Hi, we need our own two-axis welding positioner. Our customers are small job shops buying their first robot welding cell, and right now they wait months for this one piece. It has to hold a 500 kg part with its centre of mass up to 400 mm off the table axis and 550 mm off the tilt axis. With its fixture, a part sweeps up to 1 m across on the table and stands up to 600 mm tall. Tilt ±180° at 50°/s, table ±360° at 70°/s, and back to a taught point within ±0.1 mm. The robot and the crane need free access from the front and both sides.

It bolts to the floor with M20 anchors in a fenced cell, inside 2.3 x 1.1 m at rest. Keep it under 1,200 kg. Our truck's forks are 120 x 45 mm, 710 mm between centres, and go in from the side. The control cabinet exists: three-phase 200 V, 8.2 kW of motors in all, two-channel stop. There's spatter and dust everywhere, so no cables hanging outside. 500 A of welding return must leave the table without going through a bearing, and fixtures need 6 bar air through 8 mm tube. Fixtures exist too: bases up to 700 mm, a 196 mm spigot, eight M8 screws on a 456 mm circle, and a 68 mm pin 316 mm from the centre.

We'll build about 60 a year, and the first three must be welding at customers within four months. Aim for 20,000 dollars each in parts and shop time. We have a general fabrication and machine shop, with suppliers nearby for casting, forging, moulding, gear cutting, sheet work, coating and printing, so pick what suits.

## Design

**What the part does to the axes**

The table has to hold 500 kg at 400 mm when its axis lies level: 500 x 9.81 x 0.4 = 1,962 N m. Tilt looks like 500 x 9.81 x 0.55 = 2,698 N m, but whatever carries the table hangs off that axis too, so I must come back to it.

Free access from the front and both sides decides the layout. A cradle held at both ends would be stiffer. With columns 390 and 250 mm deep, two 245 mm arms and 75 mm of running gap at each end, it is 2.28 m long for a 1 m part. That only just fits the 2.3 m allowed, and its second column stands where the robot wants to be. So I use one column and one L-shaped arm, with the table at its tip, and pay for it in overhang.

The plate's face lies 226 mm under the tilt axis, so an ordinary part has its centre of mass near that axis. The far corner of the largest part swings at √(500² + 374²) = 624 mm. The tray under the beam swings at 666 mm. With the deck at 160 mm, an axis 900 mm above the floor leaves 116 mm under the part and 74 mm under the tray.

**Turning it**

I estimate arm, table and table drive at 465 kg, centred 0.28 m below the tilt axis, or 130 kg m. The worst part isn't the tall one, which balances the arm, but a flat one whose mass lies at the plate: 9.81 x √(200² + (113 + 130)²) = 3,090 N m. A start in half a second adds about 300.

±0.1 mm at the part's far corner, 624 mm from the tilt axis, is 0.55 minute of arc. A worm drive can start there, but it wears in the few positions where most welding is done. I take hollow cycloidal reducers, whose own bearings carry the next link and whose bores leave room for cables.

- Tilt: a 4.4 kW motor, 29 to 125 teeth and a 35.61:1 reducer make 153.5:1. 28 N m x 153.5 x 0.8 = 3,440 N m; the reducer is rated 3,136, and 7,840 at peak. 50°/s is 1,280 rpm.
- Table: a 3.8 kW motor, 22 to 139 teeth and 35:1 make 221.1:1. 15 x 0.97 x 221.1 x 0.8 = 2,574 N m, of which the reducer's rating allows 2,548, against 1,962, plus 10 for the brushes and 210 for a start. 70°/s is 2,580 rpm.

With the load 400 mm outboard, the tilt bearings see about 11 kN m. This size of reducer should allow about 20, which the supplier must confirm.

The braked table motor is 288 mm long. Hung upright it would end 184 mm above the floor, 24 mm over the deck at home, too little for a cover and a safe gap. It lies along the beam instead, on a bought 1:1 right-angle gearbox.

Pinions and wheels are 42CrMo4 bar bought at 300 HB and hobbed last. Flanks bear about 510 and 470 MPa against 740, so I need no hardening, and no distortion to grind out. The gear cases are milled aluminium; casting patterns would eat into the four months for the first three.

**Column, arm and base**

The same argument, and the cost aim, rule out iron castings. Laser-cut and folded S235, welded, needs no patterns, and 60 a year doesn't repay them.

The arm is a box 514 mm wide with a beam 245 mm deep, whose plate is 12 mm on top and 8 mm below and at the sides. At the inner end of the tray opening, 6.4 kN m bends it to 14 MPa. Twist is the harder case, because it crowds into the corners of the openings, so the large ones in the arm's front and floor get 60 mm corners. I estimate about 70 MPa there, to be checked with strain gauges and, as the twist reverses, for fatigue. A 30 mm boss fills the upright from wall to wall and takes the reducer's twelve M16 bolts. Tube ribs stiffen the side walls from outside.

The column has a 15 mm front and 8 mm walls. Load and arm lever it about its foot's front edge with 9.9 kN m net. Over 494 mm that is 20 kN on six rear M12 bolts. Sideways tilt loads the outer ones more, an estimated 13 kN against 25 kN of preload.

The base is two 100 x 140 x 5 rails with a deck, cross members and four anchor feet. Fork tubes run through the rails with openings of 132 x 62 mm, 710 mm apart.

Each weldment is stress-relieved, then each reducer seat is bored and faced on both sides in one clamping. Doing that before welding would leave the gears at the mercy of the welds.

**Keeping 500 A out of the bearings**

Insulation directly under the faceplate would be bridged by spatter in the bolt holes and by the fixture's spigot. I put a 4 mm laminate disc under the hub instead, so plate, hub and cap are all live. The hub's sleeved bolts stand in a groove that the plate closes. Friction drives it: 12 x 36 kN x 0.15 x 0.122 m = 7,900 N m against a peak of 6,370. The plate's ten bolts hold 7,800. Preload scatter and the laminate's creep have still to be taken off.

Two copper-graphite brushes press on a copper ring under the plate, at 250 A / 15.4 cm² = 16 A/cm² each. Braids and two 95 mm² cables take the current back. A 3 mm laminate sheet, sleeved bolts and ceramic dowels insulate the column from the base.

**Lines through the tilt axis**

Slip rings for motor power, encoder and 500 A cost more than ±180° justifies. The lines lie loose in two conduits between clamps 1.18 m apart: 180 / 1.18 = 153° a metre, within the 180 of torsion-rated cable. Of these lines only the air goes on into the turning table, through a bought rotary union.

**Building and servicing it**

The column goes onto the base, then the tilt reducer, gear case, pipe and motor go in. The arm is fitted out on the bench with its harness, hoisted on while the harness is drawn through the pipe, and bolted through its front hatch. Disc, hub and faceplate follow, then panels, connections and covers. The tilt gear case comes out through the rear opening with the arm in place, unloaded and propped because the motor's brake goes first, but the harness runs through its bore, so the column end of the harness has to be unclamped and disconnected first. A worn brush comes out downward, once the tray is off.

**Check against the brief**

- Load: to be tested. The flat worst case leaves only about 1.5% in hand on the tilt reducer's rating, and that rests on my estimate of the arm's mass: weigh the arm, and if it is over, lighten it or fit a larger reducer. Bearing moments are to be confirmed. The hub thins to 6 mm under its flange, the most stressed place I know of, and needs its stress worked out, then a fatigue test.
- Speeds: met. The table motor runs 3% above its rated 2,500 rpm at full speed, within its limit of 3,000.
- Ranges: met; the controller sets the limits.
- Tilt overrun: missed. The model has no hard stops, so a tilt overrun would twist the cables too far. That could tear the 200 V lines and the arm's earth, so before release the tilt needs a trailing hard stop that lets the arm reach 180° both ways and, even loaded and at full speed, catches it before 180 x 1.18 = 212°, the cables' limit. Its loose piece, dogs and buffer have still to be worked out. Besides the blow they must hold the reducer's peak and the load together, 7,840 + 3,090 = 10,930 N m, or 39 kN at 280 mm from the axis, and the home switch and the hand cover crowd the ring round the tilt seat where they would run.
- Part size and access: met, with 116 mm over the deck and 338 mm to the upright.
- Repeatability: to be tested, once the reducers' lost motion and the gears' play are added up. I expect the plate to sag 1 to 2 mm under full load, plus what the reducers give, so points should be taught with the part on.
- Floor space: met, 2,028 x 960 mm of 2,300 x 1,100. The bare arm sweeps 1,332 mm wide as it tilts.
- Mass: met, about 1,000 kg of 1,200.
- Forks and anchors: met, with the openings above and 24 mm holes for M20. Fixtures: met for spigots under 12 mm deep and pins up to 10 mm; a longer spigot must be hollow, to clear the air coupling, and a longer pin could hide its hole from the table's home switch. I drew the pin in line with a screw; the brief gives no angle, so the buyer must be asked. The faceplate is 800 mm across.
- Supply: met, 4.4 + 3.8 = 8.2 kW at 200 V. The stop button has two break contacts, and both motors have brakes, whose torque is still to be specified: holding the load takes 3,090 / 153.5 = 20 N m and 1,962 / 221.1 = 9.
- Cables: met, all inside from the column's connectors to the table.
- Welding return: brush heating and insulation to be tested. The ring and brush tops lie open to spatter at the sides and need a skirt, which isn't in the model yet.
- Air: met; the union is rated 10 bar.
- Cost: not costed; quotes and shop hours must be added up against 20,000 dollars before release. Welded plate, gears without hardening, bought drives and no slip rings serve it.
- First three in four months: not shown. Nothing needs a pattern or mould; reducer delivery is to be confirmed, and the tilt stop designed in that time.

design.py (build123d, millimetres) builds the pieces and their assembly, and ends with product, the parts list, where each made piece names the folder of its shop programs. Its other words: bodies: what moves as one, the first standing still; joins: how the copies of a body hold; joints: a tree, each at 0 in the pose drawn; couples: gears, screws, belts and cables; followers: pushed along until they touch; springs: their two ends; cables: drawn only; order: each copy with the way it comes from, and how far; show: about six seconds of the product at work; stands: false if it is held, hung or bolted down; mounted: what a wall, door or bench holds; comes_out: pulls right out; carries: the load of its use; yearly: how many are made in a year; spec: the ratings, loads, sizes and flows of such a product; drives: what moves each axis; tools: tool points with their payload; unit: two parts of one bought reducer or screw. Part 1 of 4:

FILE: design.py
"""Two-axis L-type welding positioner for 500 kg.

X runs across the base, Y along it with the column's front face at 0, and Z up from the floor.
The tilt axis lies along Y; the table axis stands at the tip of the arm.
It works inside a fenced robot cell, whose gates lie in its stop circuit.
"""
import math
from dataclasses import dataclass

from build123d import *

# ---------------------------------------------------------------- shop standards
PITCH = {3: 0.5, 4: 0.7, 5: 0.8, 6: 1, 8: 1.25, 10: 1.5, 12: 1.75, 16: 2}  # ISO 261
CLEAR = {3: 3.4, 4: 4.5, 5: 5.5, 6: 6.6, 8: 9, 10: 11, 12: 13.5, 16: 17.5}  # ISO 273, medium
HEAD = {3: 5.5, 4: 7, 5: 8.5, 6: 10, 8: 13, 10: 16, 12: 18, 16: 24}  # ISO 4762
RUN_OUT = 3  # pitches drilled beyond a blind thread
LEAD = 1  # lead-in chamfer of bores and spigots
EDGE_BREAK = 0.5  # on the cut edges that a hand meets: ground on plate and tube before they are coated; small pieces are tumbled
FIT = 0.06  # play of a spigot in its bore, taken off the spigot
WELD_GAP = 1  # room for a cut piece in a weldment; it is tacked against one side, and the seam fills the other
WALL, WALL_BEND = 8, 10  # plate of the column and the arm and its inner bend radius
HEAVY_WALL = 12
SHEET, PANEL_T = 2, 4  # covers and panels
COVER_R, COVER_M, COVER_LAP, COVER_EDGE = 10, 5, 24, 12  # corner, screw, lap over the opening and edge distance
OPENING_R = 60  # corners of the openings in the walls that carry the arm's twist
GASKET_T, GASKET_SET = 3, 2  # closed-cell foam under every cover and panel, as cut and as fitted
SHOULDER_D, SHOULDER_HOLE, SHOULDER_THREAD = 7, 7.5, 7  # DIN 923, M5; a cover's screws seat on their shoulders, which set the gasket's squeeze
RIB_DEPTH, RIB_WALL, RIB_R = 30, 3, 4  # the side walls stand back by the depth of their ribs
VENT_D = 4  # one in each closed rib
DOWEL_D, DOWEL_PRESS, DOWEL_PLAY = 10, 0.03, 0.2
JIG_HOLE, JIG_SINK_D, JIG_SINK = 6.6, 14, 6  # sunk screws hold pad and seats flat while they are tacked
SEAT_SINK, CASE_LIP = 3, 5  # each gear case bears by a lip on a land that is sunk into its seat's back after welding, and stays 2 clear of the rest

# ---------------------------------------------------------------- base
BASE_W, BASE_FRONT, BASE_BACK = 760, -1150, 470
BASE_L, BASE_MID = BASE_BACK - BASE_FRONT, (BASE_BACK + BASE_FRONT) / 2
FOOT_W, FOOT_L, FOOT_T, FOOT_R = 200, 130, 20, 8
ANCHOR_D, ANCHOR_OUT = 24, 55  # for M20 anchors
MIDDLE_PAD = 105  # shimmed to bear on the floor
RAIL_W, RAIL_H, RAIL_WALL, RAIL_R = 100, 140, 5, 6
RAIL_X, RAIL_Z = (BASE_W - RAIL_W) / 2, FOOT_T + RAIL_H / 2
FORK_W, FORK_H, FORK_WALL, FORK_R, FORK_PITCH = 140, 70, 4, 8, 710
FORK_WINDOW = (FORK_W + 2 * WELD_GAP, FORK_H + 2 * WELD_GAP)
DECK_W, DECK_T, DECK_Z = BASE_W - 2 * RAIL_W, 5, FOOT_T + RAIL_H
CROSS_H, CROSS_FLANGE, CROSS_BEND = RAIL_H - DECK_T, 60, 5
CROSS_MEMBERS = [(BASE_FRONT, 0), (-590, 0), (-62, 180), (BASE_BACK, 180)]  # web and turn
CHEEK_W, CHEEK_H, CHEEK_TOE, CHEEK_TOP, CHEEK_PITCH = 98, 112, 25, 22, 106
CHEEK_HOLE, CHEEK_HOLE_AT = 38, (42, 44)
EARTH_BOSS_D, EARTH_BOSS_H, EARTH_BOSS_Y = 20, 12, 250  # on the far rail, for the base's own lead to the site's bonding bar
FEET = [(side, BASE_MID + end * (BASE_L - FOOT_L) / 2) for side in (-1, 1) for end in (-1, 1)]

# ---------------------------------------------------------------- column
PAD_W, PAD_L, PAD_Y, PAD_T, PAD_R = 756, 530, 197, 13, 8
PAD_WINDOW = (440, 230)  # its edge is welded to the deck
PAD_SLOT, PAD_SLOT_X, PAD_SLOT_Y = (24, 320), 294, 63  # slot welds take the rear bolts' pull into the rails' inner walls
PAD_JIG = [(x, y) for x in (-250, 250) for y in (-180, 150)]
BASE_INSULATOR_T, COLUMN_FOOT_T = 3, 18
COLUMN_Z = DECK_Z + PAD_T + BASE_INSULATOR_T + COLUMN_FOOT_T
REAR_BOLTS, FRONT_BOLTS = [(x, 229) for x in (-255, -200, -100, 100, 200, 255)], [(x, -234) for x in (-145, 145)]  # in the foot's open margins; the rear row takes the pull
COLUMN_BOLTS = REAR_BOLTS + FRONT_BOLTS
COLUMN_M, COLUMN_WASHER = 12, (13.5, 44, 4)  # ISO 7094; 60 N m gives 25 kN against a pull of 13 kN, and 19 MPa on the collar's flange
COLLAR_D, COLLAR_L, COLLAR_FLANGE_D, COLLAR_FLANGE, COLLAR_BORE, COLLAR_HOLE = 16, 17, 46, 3, 12.5, 16.5
COLUMN_DOWELS, COLUMN_DOWEL_D, COLUMN_DOWEL_L = [(-252, 0), (252, 0)], 12, 32
JACK_HOLES, JACK_M = [(-358, 238), (358, 238)], 12
COLUMN_W, COLUMN_D, COLUMN_TOP, COLUMN_CHAMFER, FRONT_T = 660, 390, 1245, 72, 15
COLUMN_SIDE_X = COLUMN_W / 2 - RIB_DEPTH
COLUMN_PATH = [(COLUMN_D, COLUMN_Z), (COLUMN_D, COLUMN_TOP - COLUMN_CHAMFER), (COLUMN_D - COLUMN_CHAMFER, COLUMN_TOP), (0, COLUMN_TOP)]
COLUMN_INSIDE, COLUMN_MID = COLUMN_D - WALL - FRONT_T, (COLUMN_D - WALL + FRONT_T) / 2
COLUMN_RIB_H, COLUMN_RIB_Z, COLUMN_RIB_L = 30, 665, COLUMN_INSIDE - WELD_GAP
GUSSET_X, GUSSET_W, GUSSET_H = 185, 66, 260
TOP_HATCH, TOP_HATCH_Y = (456, 248), 162
LIFT_X, LIFT_M, LIFT_BOSS_D, LIFT_BOSS_H = 243, 12, 30, 20
LIFT_PLUG_SUNK = 1  # a set screw closes each lifting thread once the eye bolts are out
REAR_COVER, REAR_COVER_Z = (512, 940), 692
REAR_OPENINGS = [(246, 560), (650, 1138)]  # from and to
SHELF_Z, SHELF_WINDOW, SHELF_WINDOW_AT = 600, (170, 240), (165, 0)
WALL_THREAD = 9.5  # blind, in the inner face of the column's front
BUTTON_PLATE, BUTTON_PLATE_AT, BUTTON_PITCH, BUTTON_D = (90, 170), (205, 898), 42, 22
BUTTON_WINDOW = (50, 132)
BUTTON_SPOTS = [(0, k * BUTTON_PITCH) for k in (1, 0, -1)]
CONNECTOR_PLATE, CONNECTOR_PLATE_AT = (204, 114), (216, 329)
CONNECTOR_WINDOW = (180, 96)
PANEL_EDGE = 8
CONNECTOR_SPOTS, CONNECTOR_CUTOUT, CONNECTOR_HOLES, CONNECTOR_M = [(-16, 3), (44, 3)], (35, 65), (32, 83), 4  # bulkhead housing, size 10B
SOCKET_AT, SOCKET_D, SOCKET_L = (-66, 3), 30, 48
SOCKET_FLATS, SOCKET_PLAY = 26, 0.3  # two flats in the panel take the twist of the plug
EARTH_AT, EARTH_M, EARTH_WASHER = (77, 25), 6, (6.4, 12, 1.6)  # the site's bonding lead goes between the stud's two washers
EARTH_SPRING = (6.4, 14, 1.5)  # DIN 6796, pressed flat
EARTH_SPOTS = [(-170, 326 - 22 * k) for k in range(4)]  # on the inner face of the column's front, a screw for each protective conductor
EARTH_WIRE, SMALL_EARTH_WIRE = 6, 5  # 10 and 6 mm2
AIR_AT, AIR_D, AIR_PITCH = (78, -20), 16, 1
BOARD, BOARD_T, BOARD_AT, BOARD_EDGE, BOARD_M, SPACER_H, SPACER_STUD = (130, 90), 1.6, (-150, 400), 6, 3, 12, 6
BOARD_PLUGS = {"buttons": (42, 30), "tilt switch": (18, 30), "table switch": (-18, 30), "backup": (-42, 30), "trunk": (32, -26)}
BOARD_CELLS, CELL_PEG, CELL_PEG_D = [(-28, 2), (-28, -20)], (23.25, -6), 2.6  # AA holders

# ---------------------------------------------------------------- arm
AXIS_Z = 900
TILT_SEAT_D, TILT_SEAT_H = 500, 68  # the ring between column and arm
ARM_W, ARM_BACK, ARM_TOP, ARM_FLOOR = 514, -75, 1232, 345
BEAM_TOP, NOSE_Y, NOSE_CHAMFER = 590, -1405, 103
KNEE_Y, KNEE_Z, ARM_LEAN = -320, 700, 10.5
ARM_SIDE_X = ARM_W / 2 - RIB_DEPTH
ARM_INSIDE = 2 * (ARM_SIDE_X - WALL)
BACK_INSIDE, BEAM_INSIDE = ARM_BACK - HEAVY_WALL, BEAM_TOP - HEAVY_WALL
BEAM_DEPTH = BEAM_INSIDE - ARM_FLOOR - WALL  # also the depth of the upright, so ribs and diaphragms serve in both
BEAM_Z, UPRIGHT_Y = BEAM_INSIDE - BEAM_DEPTH / 2, BACK_INSIDE - BEAM_DEPTH / 2
SLOPE = math.tan(math.radians(ARM_LEAN))
BROW_Y = KNEE_Y + (ARM_TOP - HEAVY_WALL - KNEE_Z) * SLOPE
FRONT_PATH = [(BROW_Y, ARM_TOP - HEAVY_WALL), (KNEE_Y, KNEE_Z), (KNEE_Y, BEAM_TOP)]
FLOOR_PATH = [(NOSE_Y, BEAM_INSIDE), (NOSE_Y, ARM_FLOOR + NOSE_CHAMFER), (NOSE_Y + NOSE_CHAMFER, ARM_FLOOR), (ARM_BACK, ARM_FLOOR)]
ARM_HATCH, ARM_HATCH_UP = (444, 452), 272  # its middle, up the slope from the knee
ARM_LIFT_HOLES, ARM_LIFT_M = [(x, y) for x in (-208, 208) for y in (-107, -197)], 10
ARM_RIB_W, ARM_RIB_Z, ARM_RIB_YS = 40, 597, (-512, -1038)
UPPER_RIB_W, UPPER_RIB_Z = 30, 928
UPPER_RIB_L = BACK_INSIDE - KNEE_Y - (UPPER_RIB_Z - KNEE_Z) * SLOPE - WALL * math.hypot(1, SLOPE) - WELD_GAP
ARM_RIB_L = BEAM_DEPTH - WELD_GAP
KNEE_PLATE_Z = 680
BOSS_H = 2 * (AXIS_Z - KNEE_PLATE_Z - WALL)  # the boss fills the upright from wall to wall, and from the knee's diaphragm to its rib
BOSS_T, BOSS_BORE, BOSS_PROUD, BOSS_R, BOSS_RIB_W = 30, 150, 3, 4, 120
DIAPHRAGM_GUIDES = [(-110, -25), (110, -25)]  # the beam's cables pass on each side of the table motor
ROOT_WINDOW, ROOT_WINDOW_R, GUARD_T, GUARD_LEG = (300, 135), 40, 2, 4  # with a guard all round its edge
HAND_COVER, HAND_COVER_Z, HAND_HOLE_R = (268, 218), 490, 30  # in the arm's back; a tilt of 90 degrees swings it clear of the column
TRAY_W, TRAY_L, TRAY_H, TRAY_Y = 414, 600, 78, -880
TRAY_FLANGE, TRAY_EDGE, TRAY_BEND = 18, 11, 2
TRAY_RIM, TRAY_MOUTH = (TRAY_W + 2 * TRAY_FLANGE, TRAY_L + 2 * TRAY_FLANGE), (TRAY_W - 2 * SHEET, TRAY_L - 2 * SHEET)
TRAY_DEPTH = TRAY_H - GASKET_SET - PANEL_T  # under its flange
FLOOR_OPENING = (384, 590)
ACCESS_M, ACCESS_PITCH = 20, 1.5  # plugged holes under the two bolts of the table's gear case that lie beyond that opening

# ---------------------------------------------------------------- table
TABLE_Y, TABLE_Z = -1158, 674
PLATE_D, PLATE_T, PLATE_BORE, PLATE_EDGE = 800, 20, 196, 1.5
PLATE_CIRCLE, PLATE_BOLTS, PLATE_M, PLATE_SINK_D, PLATE_SINK = 346, 10, 12, 26, 10
# The user's fixture has a spigot in the bore (H7), which takes its weight, and a pin 10 deep in the rim hole (H7), which clocks it
# and takes the torque. Its eight screws only hold it down: 3.6 kN each under the rated load.
FIXTURE_CIRCLE, FIXTURE_HOLES, FIXTURE_M = 456, 8, 8
RIM_HOLE, RIM_HOLE_R, RIM_HOLE_ANGLE = 68, 316, 45
RING_CIRCLE, RING_SCREWS, RING_M, RING_THREAD = 547, 8, 5, 13  # the contact ring's screws, blind from below
CONTACT_OD, CONTACT_ID, CONTACT_T = 562, 466, 5
PLATE_RECESS, PLATE_RELIEF = 2, 10  # depth of the hub's pilot, and of the room over the hub's bolts
# The hub's pilot centres the faceplate, and one diamond pin clocks it: its narrow lands take up 0.08 each way along the radius, and the pilot's play 0.03 more.
# Friction drives the plate: 10 x 30 kN x 0.15 x 173 mm = 7800 N m, against a peak of 6370.
PLATE_DOWEL_ANGLE, PLATE_DOWEL_L, PLATE_DOWEL_IN, PLATE_DOWEL_HOLE = 18, 24, 9, 10  # the plate fits one way only
PLATE_DOWEL_SHANK, KNOCK_OUT_D = PLATE_DOWEL_L - PLATE_DOWEL_IN, 5  # the pin seats on the floor of the hub's hole, over a vent, and the plate shuts it in
# Faceplate, hub and pipe cap are all on the welding side. The insulation lies under the hub, and its bolts in a closed groove, out of the spatter.
HUB_D, HUB_T, HUB_SPIGOT, HUB_FLOOR, HUB_BORE = 380, 26, 4, 10, 156
HUB_WELL, HUB_GROOVE = PLATE_BORE + 2, (208, 280)
INSULATOR_D, INSULATOR_BORE, INSULATOR_T, INSULATOR_LIP, INSULATOR_PLAY = 304, 144, 4, 3, 0.4
INSULATOR_GUIDE = INSULATOR_T + HUB_FLOOR - 1  # the top of its inner lip, which enters the hub 3 before the dowels do
BOLT_INSULATOR_T, CLAMP_RING_T, CLAMP_RING_GAP = 3, 8, 4  # 85 N m gives 36 kN a bolt, or 23 MPa on the laminate
SLEEVE_L = INSULATOR_T + HUB_FLOOR + BOLT_INSULATOR_T - 0.5
# Friction drives the hub: 12 x 36 kN x 0.15 x 122 mm = 7900 N m, against a peak of 6370. A round and a diamond pin only place it, one way round.
HUB_DOWEL_ANGLES, HUB_DOWEL_D, HUB_DOWEL_L, HUB_DOWEL_IN, DIAMOND_LAND = (0, 150), 12, 20, 10, 3  # ceramic; they end 4 short in the hub's through holes
CAP_D, CAP_CIRCLE, CAP_M = PLATE_BORE - 4, 176, 5  # it comes out through the bore
WASHER, SPRING_WASHER, LOW_HEAD = (13, 24, 2.5), (13, 29, 3), 7  # M12: ISO 7089, DIN 6796 pressed flat, DIN 7984
PLATE_UNDER = TABLE_Z - PLATE_T
HUB_TOP = PLATE_UNDER + PLATE_RECESS

# ---------------------------------------------------------------- welding return, switches, air and cable ways
# Each brush has 15.4 cm2 for 250 A, or 16 A/cm2; its spring gives 30 kPa when it is new and 21 kPa when it is worn.
BRUSH, BRUSH_H, BRUSH_CORNER, BRUSH_PLAY, BRUSH_WEAR, BRUSH_TRAVEL = (50, 32), 40, 5.5, 0.3, 10, 4  # IEC 60136
BRUSH_R, BRUSH_ANGLES = 250, (30, -30)  # from the beam's middle
BRUSH_TOP = PLATE_UNDER - CONTACT_T
BRUSH_FOOT = BRUSH_TOP - BRUSH_H
BRAID_D, BRAID_X, BRAID_WINDOW, BRAID_WINDOW_R = 7, 19.5, (11, 22), 3  # a braid passes the holder's floor with its lug on
SPRING_WIRE, SPRING_D, SPRING_COILS, SPRING_FREE, SPRING_FITTED = 1.8, 24, 7, 62, 28
SPRING_SEAT, SPRING_SEAT_PLAY = 2, 1
POCKET_R, POCKET_FLOOR = 6.5, BRUSH_FOOT - SPRING_FITTED + SPRING_SEAT
HOLDER, HOLDER_R, HOLDER_TOP, HOLDER_PLAY = (62, 44), 10, BRUSH_TOP - 8, 1
HOLDER_FLANGE_SIZE, HOLDER_FLANGE, HOLDER_PITCH, HOLDER_M = (96, 52), 8, 78, 5  # under the beam's top, so a worn brush is drawn out through the tray
POST_SPOTS, POST_D, POST_H, POST_M, POST_FOOT, POST_STUD = [(x, -790) for x in (-125, 125)], 30, 30, 10, 10, 30
TERMINAL_M = 12
NUT_H = {6: 5.2, 12: 10.8}  # ISO 4032
LUG_T, LUG_L, LUG_D, LUG_KNEE, LUG_RISE = 5, 62, 22, 26, 42  # for 95 mm2
BRAID_LUG_T, BRAID_LUG_L, BRAID_LUG_D, BRAID_PALM, BRAID_LUG_TURN = 3, 44, 10, 19, 25  # DIN 46235, for 25 mm2
EARTH_LUG_T, EARTH_LUG_L, EARTH_LUG_D, SMALL_EARTH_LUG_D = 1, 20, 8, 6.5
SWITCH_D, SWITCH_PITCH, SWITCH_L, SWITCH_GAP = 18, 1, 90, 4
TILT_SWITCH_Z, DOG = AXIS_Z + 280, (50, 26)
UNION_D, UNION_HEX, UNION_L, UNION_NECK = 30, 8, 34, 12
STAY_W, STAY_TOE, STAY_KNEE, STAY_HEEL, STAY_BEND = 40, -16, 48, 78, 2
STAY_M, STAY_THREAD, STAY_SPOTS = 5, 12, [(66, -11), (66, 11)]
FRAME, FRAME_T, FRAME_SEAT, FRAME_PITCH, FRAME_M, FRAME_GRIP = (100, 90), 40, 14, 80, 6, 52
COLUMN_RUN_Y, COLUMN_FRAME_Z, ARM_FRAME_Z = 310, 460, 560
ARM_RUN_Y = KNEE_Y + WALL + FRAME[1] / 2  # the arm's frame lies on the root diaphragm
FRAME_BRACKET = (FRAME[0], SHELF_Z - COLUMN_FRAME_Z + FRAME_T / 2)
CONDUIT_BORE, CONDUIT_D, CONDUIT_IN, CONDUIT_GUIDE_BORE = 47, 54.5, 80, 56  # NW 48; each of the two reaches so far into the tilt pipe
BUNDLE_BEND = 195  # ten diameters of the thickest line, even on the inside of the bend
GUIDE_HOLE, GUIDE_BORE, GUIDE_FLANGE_D, GUIDE_FLANGE, GUIDE_PLAY, GUIDE_BARB, GUIDE_NOSE = 70, 66, 78, 4, 0.2, 0.5, 3
BARB_GROOVE_D = GUIDE_HOLE + 2 * GUIDE_BARB + 0.5
BUNDLE = {"power": (90, 16, 11.5), "return a": (330, 18, 11.5), "return b": (210, 18, 11.5),
          "encoder": (30, 8, 17), "air": (150, 8, 17), "switch": (270, 5, 17)}  # angle in the frame, diameter, distance from its middle
TILT_CABLE_D, AIR_TUBE = 20, BUNDLE["air"][1]
FIXED_GUIDE = (-190, 150)
BRAKE_PAIR_D, BRAKE_PAIR_UPS, BRAKE_PAIR_ALONG = 5, (28, -17), 12  # 2 x 1 mm2, of the tilt and of the table; their places behind the two connectors

# ---------------------------------------------------------------- drives
MODULE, BACKLASH = 2, 0.1
OUTPUT_RECESS = 6  # of the arm boss and the hub, on the reducer's carrier
CASE_FRONT, OUTPUT_SEAL_W = -10, 9
END_WASHER_T, DRAW_M = 7, 8
WHEEL_RECESS, WHEEL_GRIP, WHEEL_M, WHEEL_SCREWS, WHEEL_HOLE, WHEEL_SHOULDER = 3, 8, 6, 6, 24, 6
BEARING_PRESS, BEARING_PLAY, BEARING_RELIEF = 0.02, 0.03, 2  # k5 on the hub; H7 in the case, which slides off it
BEARING_FLOAT = 0.5  # the reducer sets the wheel along its axis, so the outer ring stays clear of its shoulder
SEAL_PRESS = 0.3  # ISO 6194, on a rubber-covered outside
PIPE_FLANGE, PIPE_M, PIPE_PROUD, PIPE_GROOVE_Z = 8, 5, 4, -24
CORD, CORD_GROOVE, CORD_DEPTH = 2.5, 3.4, 2  # O-rings of the pipes and the motors
CASE_CORD, CASE_GROOVE, CASE_GROOVE_DEPTH = 3, 4.2, 2.5
CASE_DOWEL_L, CASE_DOWEL_IN, OUTPUT_DOWEL_L, OUTPUT_DOWEL_HOLE = 60, 15, 24, 14
LONG_BOLT_ANGLE = 54  # between two of the reducer's bolts
HANDLE_M, HANDLE_THREAD, HANDLE_ANGLES = 10, 16, (155, 205)  # for handles or a puller in the gear case's back, and an eye bolt on its lobe
# Grease goes in at the lowest point of the gear case, which is also the drain, and passes through the reducer. The tilt drive's leaves at the top of
# its output face, behind the arm hatch. The table drive's leaves from under its output seal through the case's flange, in the open air over the beam.
GREASE_M, GREASE_PITCH, GREASE_THREAD, GREASE_WAY, GREASE_DUCT = 10, 1, 10, 22, 4
POWER_SOCKET, ENCODER_SOCKET = (40, 1.5, 22), (17, 1, 16)  # thread, pitch, length
POWER_PLUG, ENCODER_PLUG, PLUG_DEPTH = (46, 80), (22, 38), 12  # diameter, length
PLUG_ELBOW = (28, 60)  # of the angled power plug: its axis over the socket, and its length
TABLE_SEAT_D = 420
# The braked table motor is longer than the beam is deep, so it lies along the beam, on a right-angle gearbox.
ANGLE_BOX, ANGLE_WALL, ANGLE_DROP, ANGLE_REACH, ANGLE_FLANGE = 80, 5, 64, 120, 16  # the motor's axis under the gear case, and its face from the pinion's axis
ANGLE_HUB, ANGLE_BEARING, ANGLE_BEARING_END = 40, 62, 20  # its hollow input shaft, and the bearing that locates it
BEVEL_TOE, BEVEL_HEEL, BEVEL_BACK = 18, 30, 34  # from where the two axes meet


def ring(d, count, start=0, at=(0, 0)):
    """Points spaced evenly on a circle."""
    angles = [math.radians(start + 360 * k / count) for k in range(count)]
    return [(at[0] + d / 2 * math.cos(a), at[1] + d / 2 * math.sin(a)) for a in angles]


def spaced(d, angles):
    """Points on a circle at these angles."""
    return [ring(d, 1, angle)[0] for angle in angles]


def border(size, edge, across=2, along=2, at=(0, 0)):
    """Points round a rectangle, edge inside it."""
    w, h = size[0] - 2 * edge, size[1] - 2 * edge
    return [(at[0] + w * (i / (across - 1) - 0.5), at[1] + h * (k / (along - 1) - 0.5))
            for i in range(across) for k in range(along) if i in (0, across - 1) or k in (0, along - 1)]


@dataclass
class Drive:
    """A hollow RV reducer with an offset servo motor. Z is the axis, 0 the output face, and the motor lies toward +X."""
    name: str
    rv_ratio: float
    length: float
    carrier_d: float
    output_circle: float
    output_bolts: int
    output_m: int
    output_bolt_l: float
    case_d: float
    flange_d: float
    flange_front: float
    flange_back: float
    case_circle: float
    case_bolts: int
    case_m: int
    case_bolt_l: float
    long_bolt_l: float
    seat_t: float  # between its two finished faces
    sleeve_d: float
    wheel_teeth: int
    pinion_teeth: int
    wheel_w: float
    bearing: tuple  # bore, outside, width
    seal: tuple  # bore, outside, width
    motor_w: float
    motor_flange: float
    motor_lengths: tuple  # to the end of the stator, of the brake, of the encoder
    motor_circle: float
    motor_m: int
    motor_bolt_l: float
    pilot_d: float
    pilot_h: float
    shaft_d: float
    shaft_l: float
    key: tuple  # DIN 6885: width, height, length, depth in the shaft, depth in the hub
    motor_turn: float
    encoder_turn: float
    angled: bool  # a right-angle gearbox with the motor's flange and shaft stands in the motor's place
    lobe_step: float  # by which the motor's lobe stands back
    pipe_floor: float  # closes the pipe's far end, if it carries a rotary union
    inlet_angle: float
    outlet: tuple  # radius, angle
    dowel_d: float
    dowel_angles: tuple
    dowel_hole: float

    def __post_init__(self):
        self.offset = MODULE * (self.wheel_teeth + self.pinion_teeth) / 2
        self.gear_ratio = self.wheel_teeth / self.pinion_teeth
        self.seat_back = self.flange_back - self.seat_t
        self.land_d = self.case_circle - self.case_m - 2
        self.lip_d = self.land_d - 1
        self.pinion_top = -self.length - 3 - END_WASHER_T
        self.wheel_top = self.pinion_top - 2
        self.motor_face = self.pinion_top - 1 - self.shaft_l
        self.case_h = self.seat_back - self.motor_face
        self.room_depth = self.seat_back - self.wheel_top + self.wheel_w + WHEEL_SHOULDER
        self.pilot_depth = self.length + self.seat_back + 2
        self.room_d, self.race_d = self.case_d - 2, self.case_d - 20
        self.shoulder = self.pilot_h + 1
        self.pinion_l, self.pinion_w = self.shaft_l + 1 - self.shoulder, self.wheel_w + 4
        self.pinion_hub = MODULE * (self.pinion_teeth - 3)
        self.pinion_hole, self.pinion_room = MODULE * (self.pinion_teeth + 4), -self.length - self.seat_back
        self.pad_w = self.motor_w + 8
        self.motor_recess = math.ceil(self.pilot_h) + 1
        self.motor_cord = round(self.pilot_d) + 6
        self.motor_thread = self.motor_bolt_l - self.motor_flange + 3
        self.pipe_d = self.seal[0]
        self.pipe_bore, self.pipe_flange, self.pipe_l = self.pipe_d - 10, self.pipe_d + 32, PIPE_PROUD - self.motor_face
        self.wheel_bore, self.sleeve_flange = self.pipe_d + 6, self.sleeve_d + 36
        self.crank_r = (self.sleeve_d + self.carrier_d) / 4 - 10
        self.case_spots = ring(self.case_circle, self.case_bolts, 45)
        self.long_spots = spaced(self.case_circle, (LONG_BOLT_ANGLE, 180 - LONG_BOLT_ANGLE, 180 + LONG_BOLT_ANGLE, -LONG_BOLT_ANGLE))
        self.handle_spots = spaced(self.case_circle, HANDLE_ANGLES)
        self.case_dowel = ring(self.case_circle, 1, 135 + 180 / self.case_bolts)
        self.output_spots = ring(self.output_circle, self.output_bolts, 180 / self.output_bolts)
        self.output_dowels = spaced(self.output_circle, self.dowel_angles)
        self.pipe_spots = ring(self.pipe_d + 18, 4, 45)
        self.wheel_spots = ring(self.sleeve_d + 14, WHEEL_SCREWS)
        self.wheel_holes = ring((self.sleeve_flange + MODULE * self.wheel_teeth) / 2 - 8, WHEEL_SCREWS, 30)
        self.motor_spots = ring(self.motor_circle, 4, 45, (self.offset, 0))
        self.grease_inlet, self.grease_outlet = ring(self.room_d - 24, 1, self.inlet_angle), ring(2 * self.outlet[0], 1, self.outlet[1])
        self.case_outlet = 2 * self.outlet[0] > self.case_d
        self.outlet_z = self.flange_front if self.case_outlet else 0


# The reducers' ratings and outside sizes are those of their class; their bolt circles are estimates
# Reducer of size 320C, 4.4 kW motor with a 180 flange (pilot 114.3, shaft 35), bearing 6820, lip seal DIN 3760.
TILT = Drive(name="Tilt", rv_ratio=35.61, length=101, carrier_d=300, output_circle=240, output_bolts=12, output_m=16, output_bolt_l=45,
             case_d=380, flange_d=440, flange_front=-22, flange_back=-48, case_circle=410, case_bolts=20, case_m=12, case_bolt_l=50, long_bolt_l=130,
             seat_t=27, sleeve_d=120, wheel_teeth=125, pinion_teeth=29, wheel_w=24, bearing=(100, 125, 13), seal=(80, 105, 13),
             motor_w=180, motor_flange=20, motor_lengths=(140, 182, 220), motor_circle=200, motor_m=12, motor_bolt_l=40,
             pilot_d=114.3, pilot_h=3.2, shaft_d=35, shaft_l=70, key=(10, 8, 50, 5, 3.3), motor_turn=90, encoder_turn=0, angled=False,
             lobe_step=FRONT_T + SEAT_SINK + 5, pipe_floor=0, inlet_angle=180, outlet=(132, 0), dowel_d=DOWEL_D, dowel_angles=(180,), dowel_hole=OUTPUT_DOWEL_HOLE)
# Reducer of size 260C, 3.8 kW motor with a 130 flange (pilot 110, shaft 22), bearing 6814, lip seal DIN 3760.
TABLE = Drive(name="Table", rv_ratio=35, length=88, carrier_d=280, output_circle=244, output_bolts=12, output_m=12, output_bolt_l=50,
              case_d=336, flange_d=390, flange_front=-18, flange_back=-38, case_circle=363, case_bolts=20, case_m=10, case_bolt_l=45, long_bolt_l=100,
              seat_t=32, sleeve_d=88, wheel_teeth=139, pinion_teeth=22, wheel_w=18, bearing=(70, 90, 10), seal=(50, 72, 12),
              motor_w=130, motor_flange=12, motor_lengths=(198, 255, 288), motor_circle=145, motor_m=8, motor_bolt_l=25,
              pilot_d=110, pilot_h=6, shaft_d=22, shaft_l=55, key=(6, 6, 36, 3.5, 2.8), motor_turn=0, encoder_turn=180, angled=True,
              lobe_step=CASE_LIP, pipe_floor=14, inlet_angle=75, outlet=(181.5, 270), dowel_d=HUB_DOWEL_D, dowel_angles=HUB_DOWEL_ANGLES, dowel_hole=HUB_DOWEL_IN)
TILT_FACE = ARM_BACK + BOSS_PROUD - OUTPUT_RECESS
TABLE_FACE = HUB_TOP - HUB_T - INSULATOR_T
HUB_LEDGE = INSULATOR_T + HUB_FLOOR  # the floor of its groove and its well, over the reducer's face
CLAMP_RING_TOP = HUB_LEDGE + BOLT_INSULATOR_T + CLAMP_RING_T
UNION_Z = -TABLE.pipe_l - UNION_HEX  # where the union's rotor enters its body
STAY_DROP = TABLE.motor_face - UNION_Z + UNION_L

# ---------------------------------------------------------------- hole patterns
TOP_HATCH_SCREWS = border(TOP_HATCH, COVER_EDGE, 3, 3)
REAR_COVER_SCREWS = border(REAR_COVER, COVER_EDGE, 4, 7)
ARM_HATCH_SCREWS = border(ARM_HATCH, COVER_EDGE, 3, 3)
HAND_COVER_SCREWS = border(HAND_COVER, COVER_EDGE, 3, 3)
HAND_HOLE_SCREWS = [(x, HAND_COVER_Z + z) for x, z in HAND_COVER_SCREWS]
TRAY_SCREWS = border(TRAY_RIM, TRAY_EDGE, 5, 6)
BUTTON_PLATE_SCREWS = border(BUTTON_PLATE, PANEL_EDGE)
CONNECTOR_PLATE_SCREWS = border(CONNECTOR_PLATE, PANEL_EDGE)
CONNECTOR_SCREWS = [spot for at in CONNECTOR_SPOTS for spot in border(CONNECTOR_HOLES, 0, at=at)]
PANEL_SCREWS = [(y - u, z + v) for (y, z), spots in ((BUTTON_PLATE_AT, BUTTON_PLATE_SCREWS), (CONNECTOR_PLATE_AT, CONNECTOR_PLATE_SCREWS)) for u, v in spots]
FRAME_SCREWS = ring(FRAME_PITCH, 2)
SHELF_GUIDES = [(x, y - COLUMN_MID) for x, y in ((0, COLUMN_RUN_Y), FIXED_GUIDE)]
KNEE_GUIDE = (0, ARM_RUN_Y - UPRIGHT_Y)
BRACKET_SCREWS, ROOT_SCREWS = ([(x, z) for x, _ in FRAME_SCREWS] for z in (COLUMN_FRAME_Z - SHELF_Z, ARM_FRAME_Z - BEAM_Z))
LIFT_SPOTS = [(-LIFT_X, 0), (LIFT_X, 0)]
BOARD_SCREWS = border(BOARD, BOARD_EDGE, 3)
BOARD_STUDS = border(BOARD, BOARD_EDGE, 3, at=BOARD_AT)
HOLDER_SCREWS, BRAID_SPOTS = ring(HOLDER_PITCH, 2), ring(2 * BRAID_X, 2)
BRUSH_PLACES = [Pos(0, TABLE_Y) * Rot(0, 0, angle) * Pos(0, BRUSH_R) for angle in BRUSH_ANGLES]
BEAM_TOP_SCREWS = [tuple((place * Pos(x, y)).position)[:2] for place in BRUSH_PLACES for x, y in HOLDER_SCREWS]
ACCESS_SPOTS = [(-y, TRAY_Y - TABLE_Y - x) for x, y in TABLE.long_spots if x < 0]
CAP_SCREWS = ring(CAP_CIRCLE, 4, 45)
TABLE_SWITCH_AT = (0, TABLE_Y + RIM_HOLE_R)  # it sees the faceplate's rim hole go by
PLATE_SPOTS, FIXTURE_SPOTS = ring(PLATE_CIRCLE, PLATE_BOLTS), ring(FIXTURE_CIRCLE, FIXTURE_HOLES)
RING_SPOTS = ring(RING_CIRCLE, RING_SCREWS, 180 / RING_SCREWS)
PLATE_DOWELS = ring(PLATE_CIRCLE, 1, PLATE_DOWEL_ANGLE)
HUB_SPOTS, HUB_DOWELS = ([(y, -x) for x, y in spots] for spots in (PLATE_SPOTS, PLATE_DOWELS))  # the hub's X lies along the beam
RIM_HOLE_AT = ring(2 * RIM_HOLE_R, 1, RIM_HOLE_ANGLE)

# ---------------------------------------------------------------- faces that pieces are mounted on, Z outward
PAD_FACE = Plane((0, PAD_Y, COLUMN_Z))
TOP_FACE = Plane((0, TOP_HATCH_Y, COLUMN_TOP))
REAR_FACE = Plane((0, COLUMN_D, REAR_COVER_Z), (-1, 0, 0), (0, 1, 0))
BUTTON_FACE = Plane((-COLUMN_SIDE_X - GASKET_SET, *BUTTON_PLATE_AT), (0, -1, 0), (-1, 0, 0))
CONNECTOR_FACE = Plane((-COLUMN_SIDE_X - GASKET_SET, *CONNECTOR_PLATE_AT), (0, -1, 0), (-1, 0, 0))
BOARD_FACE = Plane((BOARD_AT[0], FRONT_T + SPACER_H, BOARD_AT[1]), (-1, 0, 0), (0, 1, 0))
SLOPE_FACE = Plane(Pos(0, KNEE_Y, KNEE_Z) * Rot(90 - ARM_LEAN, 0, 0) * Pos(0, ARM_HATCH_UP))
FLOOR_FACE = Plane((0, TRAY_Y, ARM_FLOOR), (1, 0, 0), (0, 0, -1))
HAND_FACE = Plane((0, ARM_BACK, HAND_COVER_Z), (-1, 0, 0), (0, 1, 0))
ROOT_FACE = Plane((0, KNEE_Y + WALL, BEAM_Z), (1, 0, 0), (0, -1, 0))
BRACKET_FACE = Plane((0, COLUMN_RUN_Y - FRAME[1] / 2, SHELF_Z), (1, 0, 0), (0, -1, 0))
RAIL_FACE = Plane((BASE_W / 2, EARTH_BOSS_Y, RAIL_Z), (0, 1, 0), (1, 0, 0))
WALL_FACE = Plane((0, FRONT_T, 0), (-1, 0, 0), (0, 1, 0))
DIAPHRAGM_FACES = [Plane((0, UPRIGHT_Y, KNEE_PLATE_Z + WALL), (1, 0, 0)), Plane((0, ARM_RIB_YS[0] - WALL / 2, BEAM_Z), (1, 0, 0), (0, -1, 0))]
TILT_FRAME = Plane((0, TILT_FACE, AXIS_Z), (0, 0, 1), (0, -1, 0))
TABLE_FRAME = Plane((0, TABLE_Y, TABLE_FACE), (0, 1, 0), (0, 0, 1))
ANGLE_INPUT = Plane((ANGLE_REACH, 0, -ANGLE_DROP), (0, 1, 0), (-1, 0, 0))  # the motor's face on the angle gearbox, Z inward


# ================================================================ features
def holes(spots, d, z0, z1, face=Plane.XY):
    """Cuts round holes from z0 to z1 into the part in hand."""
    with Locations(*[face.location * Pos(x, y, (z0 + z1) / 2) for x, y in spots]):
        Cylinder(d / 2, abs(z1 - z0), mode=Mode.SUBTRACT)


def blind_threads(spots, m, mouth, end, face=Plane.XY):
    """Cuts threads from mouth to end, each with its drilled run-out."""
    holes(spots, m, mouth, end, face)
    holes(spots, m - PITCH[m], end, end + math.copysign(RUN_OUT * PITCH[m], end - mouth), face)


def jig_sinks(spots, face):
    """Cuts the drilled counterbores of the tacking jig's screws, each with its point of 118 degrees."""
    holes(spots, JIG_SINK_D, face - JIG_SINK, face)
    with Locations(*[(x, y, face - JIG_SINK) for x, y in spots]):
        Cone(0, JIG_SINK_D / 2, JIG_SINK_D / 2 / math.tan(math.radians(59)), align=(Align.CENTER, Align.CENTER, Align.MAX), mode=Mode.SUBTRACT)


def window(size, z0, z1, face=Plane.XY, at=(0, 0), r=COVER_R):
    """Cuts an opening with round corners."""
    with BuildSketch() as opening:
        with Locations(at):
            RectangleRounded(*size, r)
    extrude(face.offset(z0) * opening.sketch, amount=z1 - z0, mode=Mode.SUBTRACT)


def rims(piece, axis=Axis.Z, ends=(-1, 1), hollow=False):
    """The outlines of a piece's first (-1) and last (1) faces along an axis, and the mouth of a tube or ring, as (wire, end, inner)."""
    levels = piece.faces().filter_by(axis).group_by(axis)
    faces = [(face, end) for end in ends for face in levels[0 if end < 0 else -1]]
    return [(face.outer_wire(), end, False) for face, end in faces] + [(face.inner_wires().sort_by(SortBy.LENGTH)[-1], end, True) for face, end in faces if hollow]


def break_rims(part, axis=Axis.Z, across=(), **which):
    """Chamfers these rims of the part in hand, and its edges along X through the points across."""
    single = [part.edges().filter_by(Axis.X).sort_by_distance(point)[0] for point in across]
    chamfer([*[edge for wire, _, _ in rims(part, axis, **which) for edge in wire.edges()], *single], EDGE_BREAK)


def break_mouths(part, diameters, ends=(-1, 1)):
    """Chamfers the round holes of these diameters in the underside (-1) and the top (1) of the part in hand."""
    faces = part.faces().filter_by(Axis.Z).sort_by(Axis.Z)
    circles = [edge for end in ends for edge in faces[0 if end < 0 else -1].edges().filter_by(GeomType.CIRCLE)]
    chamfer([edge for edge in circles if round(2 * edge.radius, 3) in diameters], EDGE_BREAK)


def lapped(cover):
    """The opening under a cover."""
    return cover[0] - 2 * COVER_LAP, cover[1] - 2 * COVER_LAP


def corners(profile):
    """The points (r, z) of a closed profile given as (diameter, z) or (diameter, z, chamfer)."""
    points, out = [Vector(p[0] / 2, p[1]) for p in profile], []
    for k, p in enumerate(points):
        neighbours = points[k - 1], points[(k + 1) % len(points)]
        out += [p + (q - p).normalized() * profile[k][2] for q in neighbours] if len(profile[k]) > 2 else [p]
    return [(p.X, p.Y) for p in out]


def section(profile):
    """The half section that is revolved about Z."""
    with BuildSketch(Plane.XZ) as half:
        Polygon(*corners(profile), align=None)
    return half.sketch


def turned(profile):
    with BuildPart() as piece:
        revolve(section(profile), Axis.Z)
    return piece.part


def tube_profile(bore, outside, z0, z1):
    return [(bore, z0), (outside, z0), (outside, z1), (bore, z1)]


def inset(path, t):
    """The corners of a path moved by t to its left."""
    points = [Vector(p) for p in path]
    normals = [Vector(a.Y - b.Y, b.X - a.X).normalized() for a, b in zip(points, points[1:])]
    moved = [p + (m + n) * (t / (1 + m.dot(n))) for p, m, n in zip(points, normals[:1] + normals, normals + normals[-1:])]
    return [(p.X, p.Y) for p in moved]


def folded(path, t, r):
    """The section of a plate that is bent along a path, with its metal to the left."""
    inner = inset(path, t)
    with BuildSketch() as strip:
        Polygon(*path, *inner[::-1], align=None)
        for k in range(1, len(path) - 1):
            left = (Vector(path[k]) - Vector(path[k - 1])).cross(Vector(path[k + 1]) - Vector(path[k])).Z > 0
            for corner, radius in ((path[k], r + t if left else r), (inner[k], r if left else r + t)):
                fillet(strip.vertices().sort_by_distance(corner)[0], radius)
    return strip.sketch


def tube_section(w, h, wall, r):
    with BuildSketch() as tube:
        RectangleRounded(w, h, r)
        RectangleRounded(w - 2 * wall, h - 2 * wall, r - wall, mode=Mode.SUBTRACT)
    return tube.sketch


def toothed(teeth):
    """An involute spur gear of 20 degrees, with a tooth on +X."""
    pitch_r = MODULE * teeth / 2
    base_r, root_r, tip_r = pitch_r * math.cos(math.radians(20)), pitch_r - 1.25 * MODULE, pitch_r + MODULE

    def involute(r):
        angle = math.acos(min(base_r / r, 1))
        return math.tan(angle) - angle

    def flank(r, tooth, side):
        half = (math.pi * MODULE / 2 - BACKLASH) / (2 * pitch_r) + involute(pitch_r) - involute(r)
        angle = 2 * math.pi * tooth / teeth + side * half
        return r * math.cos(angle), r * math.sin(angle)

    with BuildSketch() as gear:
        with BuildLine():
            for k in range(teeth):
                for side in (-1, 1):
                    ThreePointArc(*[flank(r, k, side) for r in (root_r, pitch_r, tip_r)])
                Line(flank(tip_r, k, -1), flank(tip_r, k, 1))
                Line(flank(root_r, k, 1), flank(root_r, k + 1, -1))
        make_face()
    return gear.sketch


def cover(size, screws, t=SHEET, r=COVER_R, dressed=False):
    with BuildPart() as sheet:
        with BuildSketch():
            RectangleRounded(*size, r)
        extrude(amount=t)
        holes(screws, SHOULDER_HOLE, 0, t)
        if dressed:
            break_rims(sheet)
    return sheet.part


def gasket(size, screws, opening=None, r=COVER_R):
    """Self-adhesive foam, at its free thickness. Z = 0 is the underside of its cover."""
    with BuildPart() as foam:
        with BuildSketch():
            RectangleRounded(*size, r)
        extrude(amount=-GASKET_T)
        window(opening or lapped(size), -GASKET_T, 0)
        holes(screws, SHOULDER_HOLE, -GASKET_T, 0)
    return foam.part


def boss_profile(m, d, h):
    return [(m, 0), (d, 0, LEAD), (d, h), (m, h)]


def rib(w, length, lean=0):
    """A length of rib tube along Z, cut to the lean at its far end, vented on -Y."""
    with BuildPart() as tube:
        extrude(tube_section(RIB_DEPTH, w, RIB_WALL, RIB_R), amount=length + w)
        split(bisect_by=Plane(Pos(0, 0, length) * Rot(-lean, 0, 0)), keep=Keep.BOTTOM)
        holes([(0, length / 2)], VENT_D, 0, w, Plane.XZ)
    return tube.part


# ================================================================ base
def make_rail(dressed=True):
    with BuildPart() as rail:
        extrude(Plane.XZ * tube_section(RAIL_W, RAIL_H, RAIL_WALL, RAIL_R), amount=BASE_L / 2, both=True)
        for end in (-1, 1):
            window(FORK_WINDOW, -RAIL_W, RAIL_W, Plane.YZ, (end * FORK_PITCH / 2, WELD_GAP), FORK_R)
        if dressed:
            break_rims(rail, Axis.Y, hollow=True)
            walls = rail.faces().sort_by(Axis.X)
            chamfer([edge for wall in (walls[0], walls[-1]) for wire in wall.inner_wires() for edge in wire.edges()], EDGE_BREAK)
    return rail.part


def make_fork_tube(dressed=True):
    with BuildPart() as tube:
        extrude(Plane.YZ * tube_section(FORK_W, FORK_H, FORK_WALL, FORK_R), amount=BASE_W / 2, both=True)
        if dressed:
            break_rims(tube, Axis.X, hollow=True)
    return tube.part


def make_cross_member(dressed=True):
    with BuildPart() as channel:
        path = [(CROSS_FLANGE, CROSS_H), (0, CROSS_H), (0, 0), (CROSS_FLANGE, 0)]
        extrude(Plane.YZ * folded(path, DECK_T, CROSS_BEND), amount=DECK_W / 2, both=True)
        if dressed:
            break_rims(channel, Axis.Y, ends=[1])
    return channel.part


def make_deck(dressed=True):
    with BuildPart() as deck:
        with BuildSketch():
            Rectangle(DECK_W, BASE_L)
        extrude(amount=DECK_T)
        holes([(x, y + PAD_Y - BASE_MID) for x, y in COLUMN_BOLTS + COLUMN_DOWELS], COLLAR_HOLE, 0, DECK_T)  # room for the taps
        if dressed:
            break_rims(deck, ends=[1], across=[(0, end * BASE_L / 2, 0) for end in (-1, 1)])  # its lower long edges stay square, against the rails
    return deck.part


def make_foot():
    with BuildPart() as foot:
        with BuildSketch():
            RectangleRounded(FOOT_W, FOOT_L, FOOT_R)
        extrude(amount=FOOT_T)
        holes([(ANCHOR_OUT, 0)], ANCHOR_D, 0, FOOT_T)
    return foot.part


def make_middle_pad():
    with BuildPart() as pad:
        with BuildSketch():
            RectangleRounded(MIDDLE_PAD, MIDDLE_PAD, FOOT_R)
        extrude(amount=FOOT_T)
    return pad.part


def make_cheek():
    with BuildPart() as cheek:
        with BuildSketch():
            Polygon((0, 0), (CHEEK_W, 0), (CHEEK_W, CHEEK_TOE), (CHEEK_TOP, CHEEK_H), (0, CHEEK_H), align=None)
            with Locations(CHEEK_HOLE_AT):
                Circle(CHEEK_HOLE / 2, mode=Mode.SUBTRACT)
        extrude(amount=WALL)
    return cheek.part


def make_earth_boss():
    """Its face stays bare."""
    return turned(boss_profile(EARTH_M, EARTH_BOSS_D, EARTH_BOSS_H))


def pad_outline(opened=True):
    with BuildSketch() as outline:
        RectangleRounded(PAD_W, PAD_L, PAD_R)
        if opened:
            RectangleRounded(*PAD_WINDOW, 2 * COVER_R, mode=Mode.SUBTRACT)
    return outline.sketch


def make_column_pad():
    with BuildPart() as pad:
        extrude(pad_outline(), amount=PAD_T)
        for side in (-1, 1):
            window(PAD_SLOT, 0, PAD_T, at=(side * PAD_SLOT_X, PAD_SLOT_Y))
        holes(COLUMN_BOLTS, COLUMN_M, 0, PAD_T)
        holes(COLUMN_DOWELS, COLUMN_DOWEL_D, 0, PAD_T)
        holes(PAD_JIG, JIG_HOLE, 0, PAD_T)
        jig_sinks(PAD_JIG, PAD_T)
    return pad.part


def make_base_insulator():
    """Keeps welding current that strays into the base out of the column, and is the floor of the column's wiring room."""
    with BuildPart() as sheet:
        extrude(pad_outline(opened=False), amount=BASE_INSULATOR_T)
        holes(COLUMN_BOLTS + COLUMN_DOWELS, CLEAR[COLUMN_M], 0, BASE_INSULATOR_T)
    return sheet.part


COLLAR_PROFILE = [(COLLAR_BORE, -COLLAR_L), (COLLAR_D, -COLLAR_L, LEAD / 2), (COLLAR_D, 0), (COLLAR_FLANGE_D, 0), (COLLAR_FLANGE_D, COLLAR_FLANGE), (COLLAR_BORE, COLLAR_FLANGE)]


def make_insulating_collar():
    return turned(COLLAR_PROFILE)

# ================================================================ column
def make_column_foot(dressed=True):
    with BuildPart() as foot:
        extrude(pad_outline(), amount=COLUMN_FOOT_T)
        holes(COLUMN_BOLTS, COLLAR_HOLE, 0, COLUMN_FOOT_T)
        holes(COLUMN_DOWELS, COLUMN_DOWEL_D + DOWEL_PLAY, 0, COLUMN_FOOT_T)
        holes(JACK_HOLES, JACK_M, 0, COLUMN_FOOT_T)
        if dressed:
            break_rims(foot)
    return foot.part


def make_column_front(dressed=True):
    """Z = 0 is the inner face."""
    with BuildPart() as front:
        with BuildSketch():
            with Locations((0, COLUMN_Z)):
                Rectangle(COLUMN_W, COLUMN_TOP - WALL - COLUMN_Z, align=(Align.CENTER, Align.MIN))
        extrude(amount=FRONT_T)
        holes([(0, AXIS_Z)], TILT.flange_d + 20, 0, FRONT_T)
        holes([(0, TILT_SWITCH_Z)], SWITCH_D, 0, FRONT_T)
        blind_threads(BOARD_STUDS, BOARD_M, 0, SPACER_STUD + 1)
        blind_threads(EARTH_SPOTS, EARTH_M, 0, WALL_THREAD)
        if dressed:
            break_rims(front)
    return front.part


def make_column_far_side():
    skin = inset(COLUMN_PATH, WALL)
    with BuildPart() as side:
        with BuildSketch() as outline:
            Polygon((FRONT_T, COLUMN_Z), *skin[:3], (FRONT_T, skin[3][1]), align=None)
            fillet([outline.vertices().sort_by_distance(corner)[0] for corner in skin[1:3]], WALL_BEND + 4)
        extrude(amount=WALL)
    return side.part


def make_column_near_side():
    with BuildPart() as side:
        add(make_column_far_side())
        window(BUTTON_WINDOW, 0, WALL, at=BUTTON_PLATE_AT)
        window(CONNECTOR_WINDOW, 0, WALL, at=CONNECTOR_PLATE_AT)
        holes(PANEL_SCREWS, COVER_M, 0, WALL)
    return side.part


def make_column_back(dressed=True):
    """Back, chamfer and top of the column in one bent plate."""
    with BuildPart() as back:
        extrude(Plane.YZ * folded(COLUMN_PATH, WALL, WALL_BEND), amount=COLUMN_W / 2, both=True)
        window(lapped(TOP_HATCH), -WALL, 0, TOP_FACE, r=OPENING_R)
        holes(TOP_HATCH_SCREWS, COVER_M, -WALL, 0, TOP_FACE)
        holes(LIFT_SPOTS, CLEAR[LIFT_M], -WALL, 0, TOP_FACE)
        for low, high in REAR_OPENINGS:
            window((lapped(REAR_COVER)[0], high - low), -WALL, 0, REAR_FACE, (0, (low + high) / 2 - REAR_COVER_Z))
        holes(REAR_COVER_SCREWS, COVER_M, -WALL, 0, REAR_FACE)
        if dressed:
            break_rims(back, Axis.X, [(0, 0, COLUMN_TOP)])
    return back.part


def make_shelf():
    with BuildPart() as shelf:
        with BuildSketch():
            Rectangle(2 * (COLUMN_SIDE_X - WALL), COLUMN_INSIDE)
        extrude(amount=WALL)
        window(SHELF_WINDOW, 0, WALL, at=SHELF_WINDOW_AT, r=OPENING_R)
        holes(SHELF_GUIDES, GUIDE_HOLE, 0, WALL)
    return shelf.part


def make_frame_bracket():
    """Hangs under the shelf, and carries the column's cable frame."""
    with BuildPart() as bracket:
        Box(*FRAME_BRACKET, HEAVY_WALL, align=(Align.CENTER, Align.MAX, Align.MIN))
        holes(BRACKET_SCREWS, FRAME_M, 0, HEAVY_WALL)
    return bracket.part


def make_column_rib():
    return rib(COLUMN_RIB_H, COLUMN_RIB_L)


def make_column_gusset():
    with BuildPart() as gusset:
        with BuildSketch():
            Polygon((0, 0), (GUSSET_W, 0), (WALL, GUSSET_H), (0, GUSSET_H), align=None)
        extrude(amount=HEAVY_WALL)
    return gusset.part


def make_lifting_boss():
    """Takes an eye bolt under the top of the column."""
    return turned(boss_profile(LIFT_M, LIFT_BOSS_D, LIFT_BOSS_H))


def seat_holes(drive):
    """The reducer is bolted to the seat's front, and the gear case to its back; one dowel clocks both.
    The pilot leaves the reducer only 0.03 each way, so the dowel's hole is reamed in the pilot's clamping, within 0.02 of its place."""
    holes(drive.case_spots + drive.long_spots, drive.case_m, -SEAT_SINK, drive.seat_t)
    jig_sinks(drive.long_spots, drive.seat_t)
    holes(drive.case_dowel, DOWEL_D - DOWEL_PRESS, -SEAT_SINK, drive.seat_t)


def seat_back(drive, outside):
    """From its bore outward. Z = 0 is the land for the gear case, which is cut in one clamping with the pilot and the reducer's face."""
    return [(drive.case_d, 0), (drive.land_d, 0), (drive.land_d, -SEAT_SINK), (outside, -SEAT_SINK)]


TILT_SEAT_ROOM, TILT_SEAT_TOP = TILT.flange_d + 6, TILT_SEAT_H - SEAT_SINK


def make_tilt_seat():
    with BuildPart() as seat:
        revolve(section([*seat_back(TILT, TILT_SEAT_D), (TILT_SEAT_D, TILT_SEAT_TOP, EDGE_BREAK), (TILT_SEAT_ROOM, TILT_SEAT_TOP, LEAD),
                         (TILT_SEAT_ROOM, TILT.seat_t), (TILT.case_d, TILT.seat_t, LEAD)]), Axis.Z)
        seat_holes(TILT)
    return seat.part


def make_top_hatch(dressed=True):
    return cover(TOP_HATCH, TOP_HATCH_SCREWS, dressed=dressed)


def make_rear_cover(dressed=True):
    return cover(REAR_COVER, REAR_COVER_SCREWS, dressed=dressed)


def make_top_gasket():
    return gasket(TOP_HATCH, TOP_HATCH_SCREWS)


def make_rear_gasket():
    return gasket(REAR_COVER, REAR_COVER_SCREWS)


def make_button_gasket():
    return gasket(BUTTON_PLATE, BUTTON_PLATE_SCREWS, BUTTON_WINDOW, PANEL_T)


def make_connector_gasket():
    return gasket(CONNECTOR_PLATE, CONNECTOR_PLATE_SCREWS, CONNECTOR_WINDOW, PANEL_T)


def make_button_plate():
    with BuildPart() as plate:
        add(cover(BUTTON_PLATE, BUTTON_PLATE_SCREWS, PANEL_T, PANEL_T))
        holes(BUTTON_SPOTS, BUTTON_D + 0.3, 0, PANEL_T)  # IEC 60947-5-1, 22.3
    return plate.part


def make_connector_plate():
    with BuildPart() as plate:
        add(cover(CONNECTOR_PLATE, CONNECTOR_PLATE_SCREWS, PANEL_T, PANEL_T))
        for at in CONNECTOR_SPOTS:
            window(CONNECTOR_CUTOUT, 0, PANEL_T, at=at, r=2)
        holes(CONNECTOR_SCREWS, CONNECTOR_M, 0, PANEL_T)
        with BuildSketch():
            with Locations(SOCKET_AT):
                Circle((SOCKET_D + SOCKET_PLAY) / 2)
                Rectangle(SOCKET_FLATS + SOCKET_PLAY, 2 * SOCKET_D, mode=Mode.INTERSECT)
        extrude(amount=PANEL_T, mode=Mode.SUBTRACT)
        holes([AIR_AT], AIR_D + 0.5, 0, PANEL_T)
        holes([EARTH_AT], CLEAR[EARTH_M], 0, PANEL_T)
    return plate.part


def make_junction_board():
    """Gathers the home switches and the two push buttons into one cable, and carries the encoders' two backup cells."""
    with BuildPart() as board:
        with BuildSketch():
            Rectangle(*BOARD)
        extrude(amount=BOARD_T)
        holes(BOARD_SCREWS, BOARD_M + 0.2, 0, BOARD_T)
        holes([(x + end * CELL_PEG[0], y + end * CELL_PEG[1]) for x, y in BOARD_CELLS for end in (-1, 1)], CELL_PEG_D, 0, BOARD_T)
    return board.part


# ================================================================ arm
def make_arm_floor(dressed=True):
    """Nose, chamfer and underside of the beam in one bent plate."""
    with BuildPart() as floor:
        extrude(Plane.YZ * folded(FLOOR_PATH, WALL, WALL_BEND), amount=ARM_W / 2, both=True)
        window(FLOOR_OPENING, -WALL, 0, FLOOR_FACE, r=OPENING_R)
        holes(TRAY_SCREWS, COVER_M, -WALL, 0, FLOOR_FACE)
        holes(ACCESS_SPOTS, ACCESS_M, -WALL, 0, FLOOR_FACE)
        if dressed:
            break_rims(floor, Axis.X, [(0, ARM_BACK, ARM_FLOOR)])
    return floor.part


def make_arm_back(dressed=True):
    with BuildPart() as back:
        with BuildSketch():
            with Locations((0, ARM_FLOOR + WALL)):
                Rectangle(ARM_W, ARM_TOP - HEAVY_WALL - ARM_FLOOR - WALL, align=(Align.CENTER, Align.MIN))
        extrude(amount=HEAVY_WALL)
        window((ARM_INSIDE + WELD_GAP, BOSS_H + WELD_GAP), 0, HEAVY_WALL, at=(0, AXIS_Z + WELD_GAP / 2), r=BOSS_R)
        window(lapped(HAND_COVER), 0, HEAVY_WALL, at=(0, HAND_COVER_Z), r=HAND_HOLE_R)
        holes(HAND_HOLE_SCREWS, COVER_M, 0, HEAVY_WALL)
        if dressed:
            break_rims(back)
    return back.part


def make_arm_side():
    floor, front = inset(FLOOR_PATH, WALL), inset(FRONT_PATH, WALL)
    top = ARM_TOP - HEAVY_WALL
    brow = (front[1][0] + (top - front[1][1]) * SLOPE, top)
    with BuildPart() as side:
        with BuildSketch() as outline:
            Polygon(*floor[:3], (BACK_INSIDE, floor[3][1]), (BACK_INSIDE, top), brow, front[1], (front[1][0], BEAM_INSIDE), align=None)
            fillet([outline.vertices().sort_by_distance(corner)[0] for corner in (*floor[1:3], front[1])], WALL_BEND + 4)
        extrude(amount=WALL)
    return side.part


def make_arm_top(dressed=True):
    with BuildPart() as top:
        with BuildSketch():
            with Locations((0, BROW_Y)):
                Rectangle(ARM_W, ARM_BACK - BROW_Y, align=(Align.CENTER, Align.MIN))
        extrude(amount=HEAVY_WALL)
        holes(ARM_LIFT_HOLES, ARM_LIFT_M, 0, HEAVY_WALL)
        if dressed:
            break_rims(top)
            break_mouths(top, [ARM_LIFT_M], ends=[1])
    return top.part


def make_arm_front(dressed=True):
    with BuildPart() as front:
        extrude(Plane.YZ * folded(FRONT_PATH, WALL, WALL_BEND), amount=ARM_W / 2, both=True)
        window(lapped(ARM_HATCH), -WALL, 0, SLOPE_FACE, r=OPENING_R)
        holes(ARM_HATCH_SCREWS, COVER_M, -WALL, 0, SLOPE_FACE)
        if dressed:
            break_rims(front, Axis.X)
    return front.part
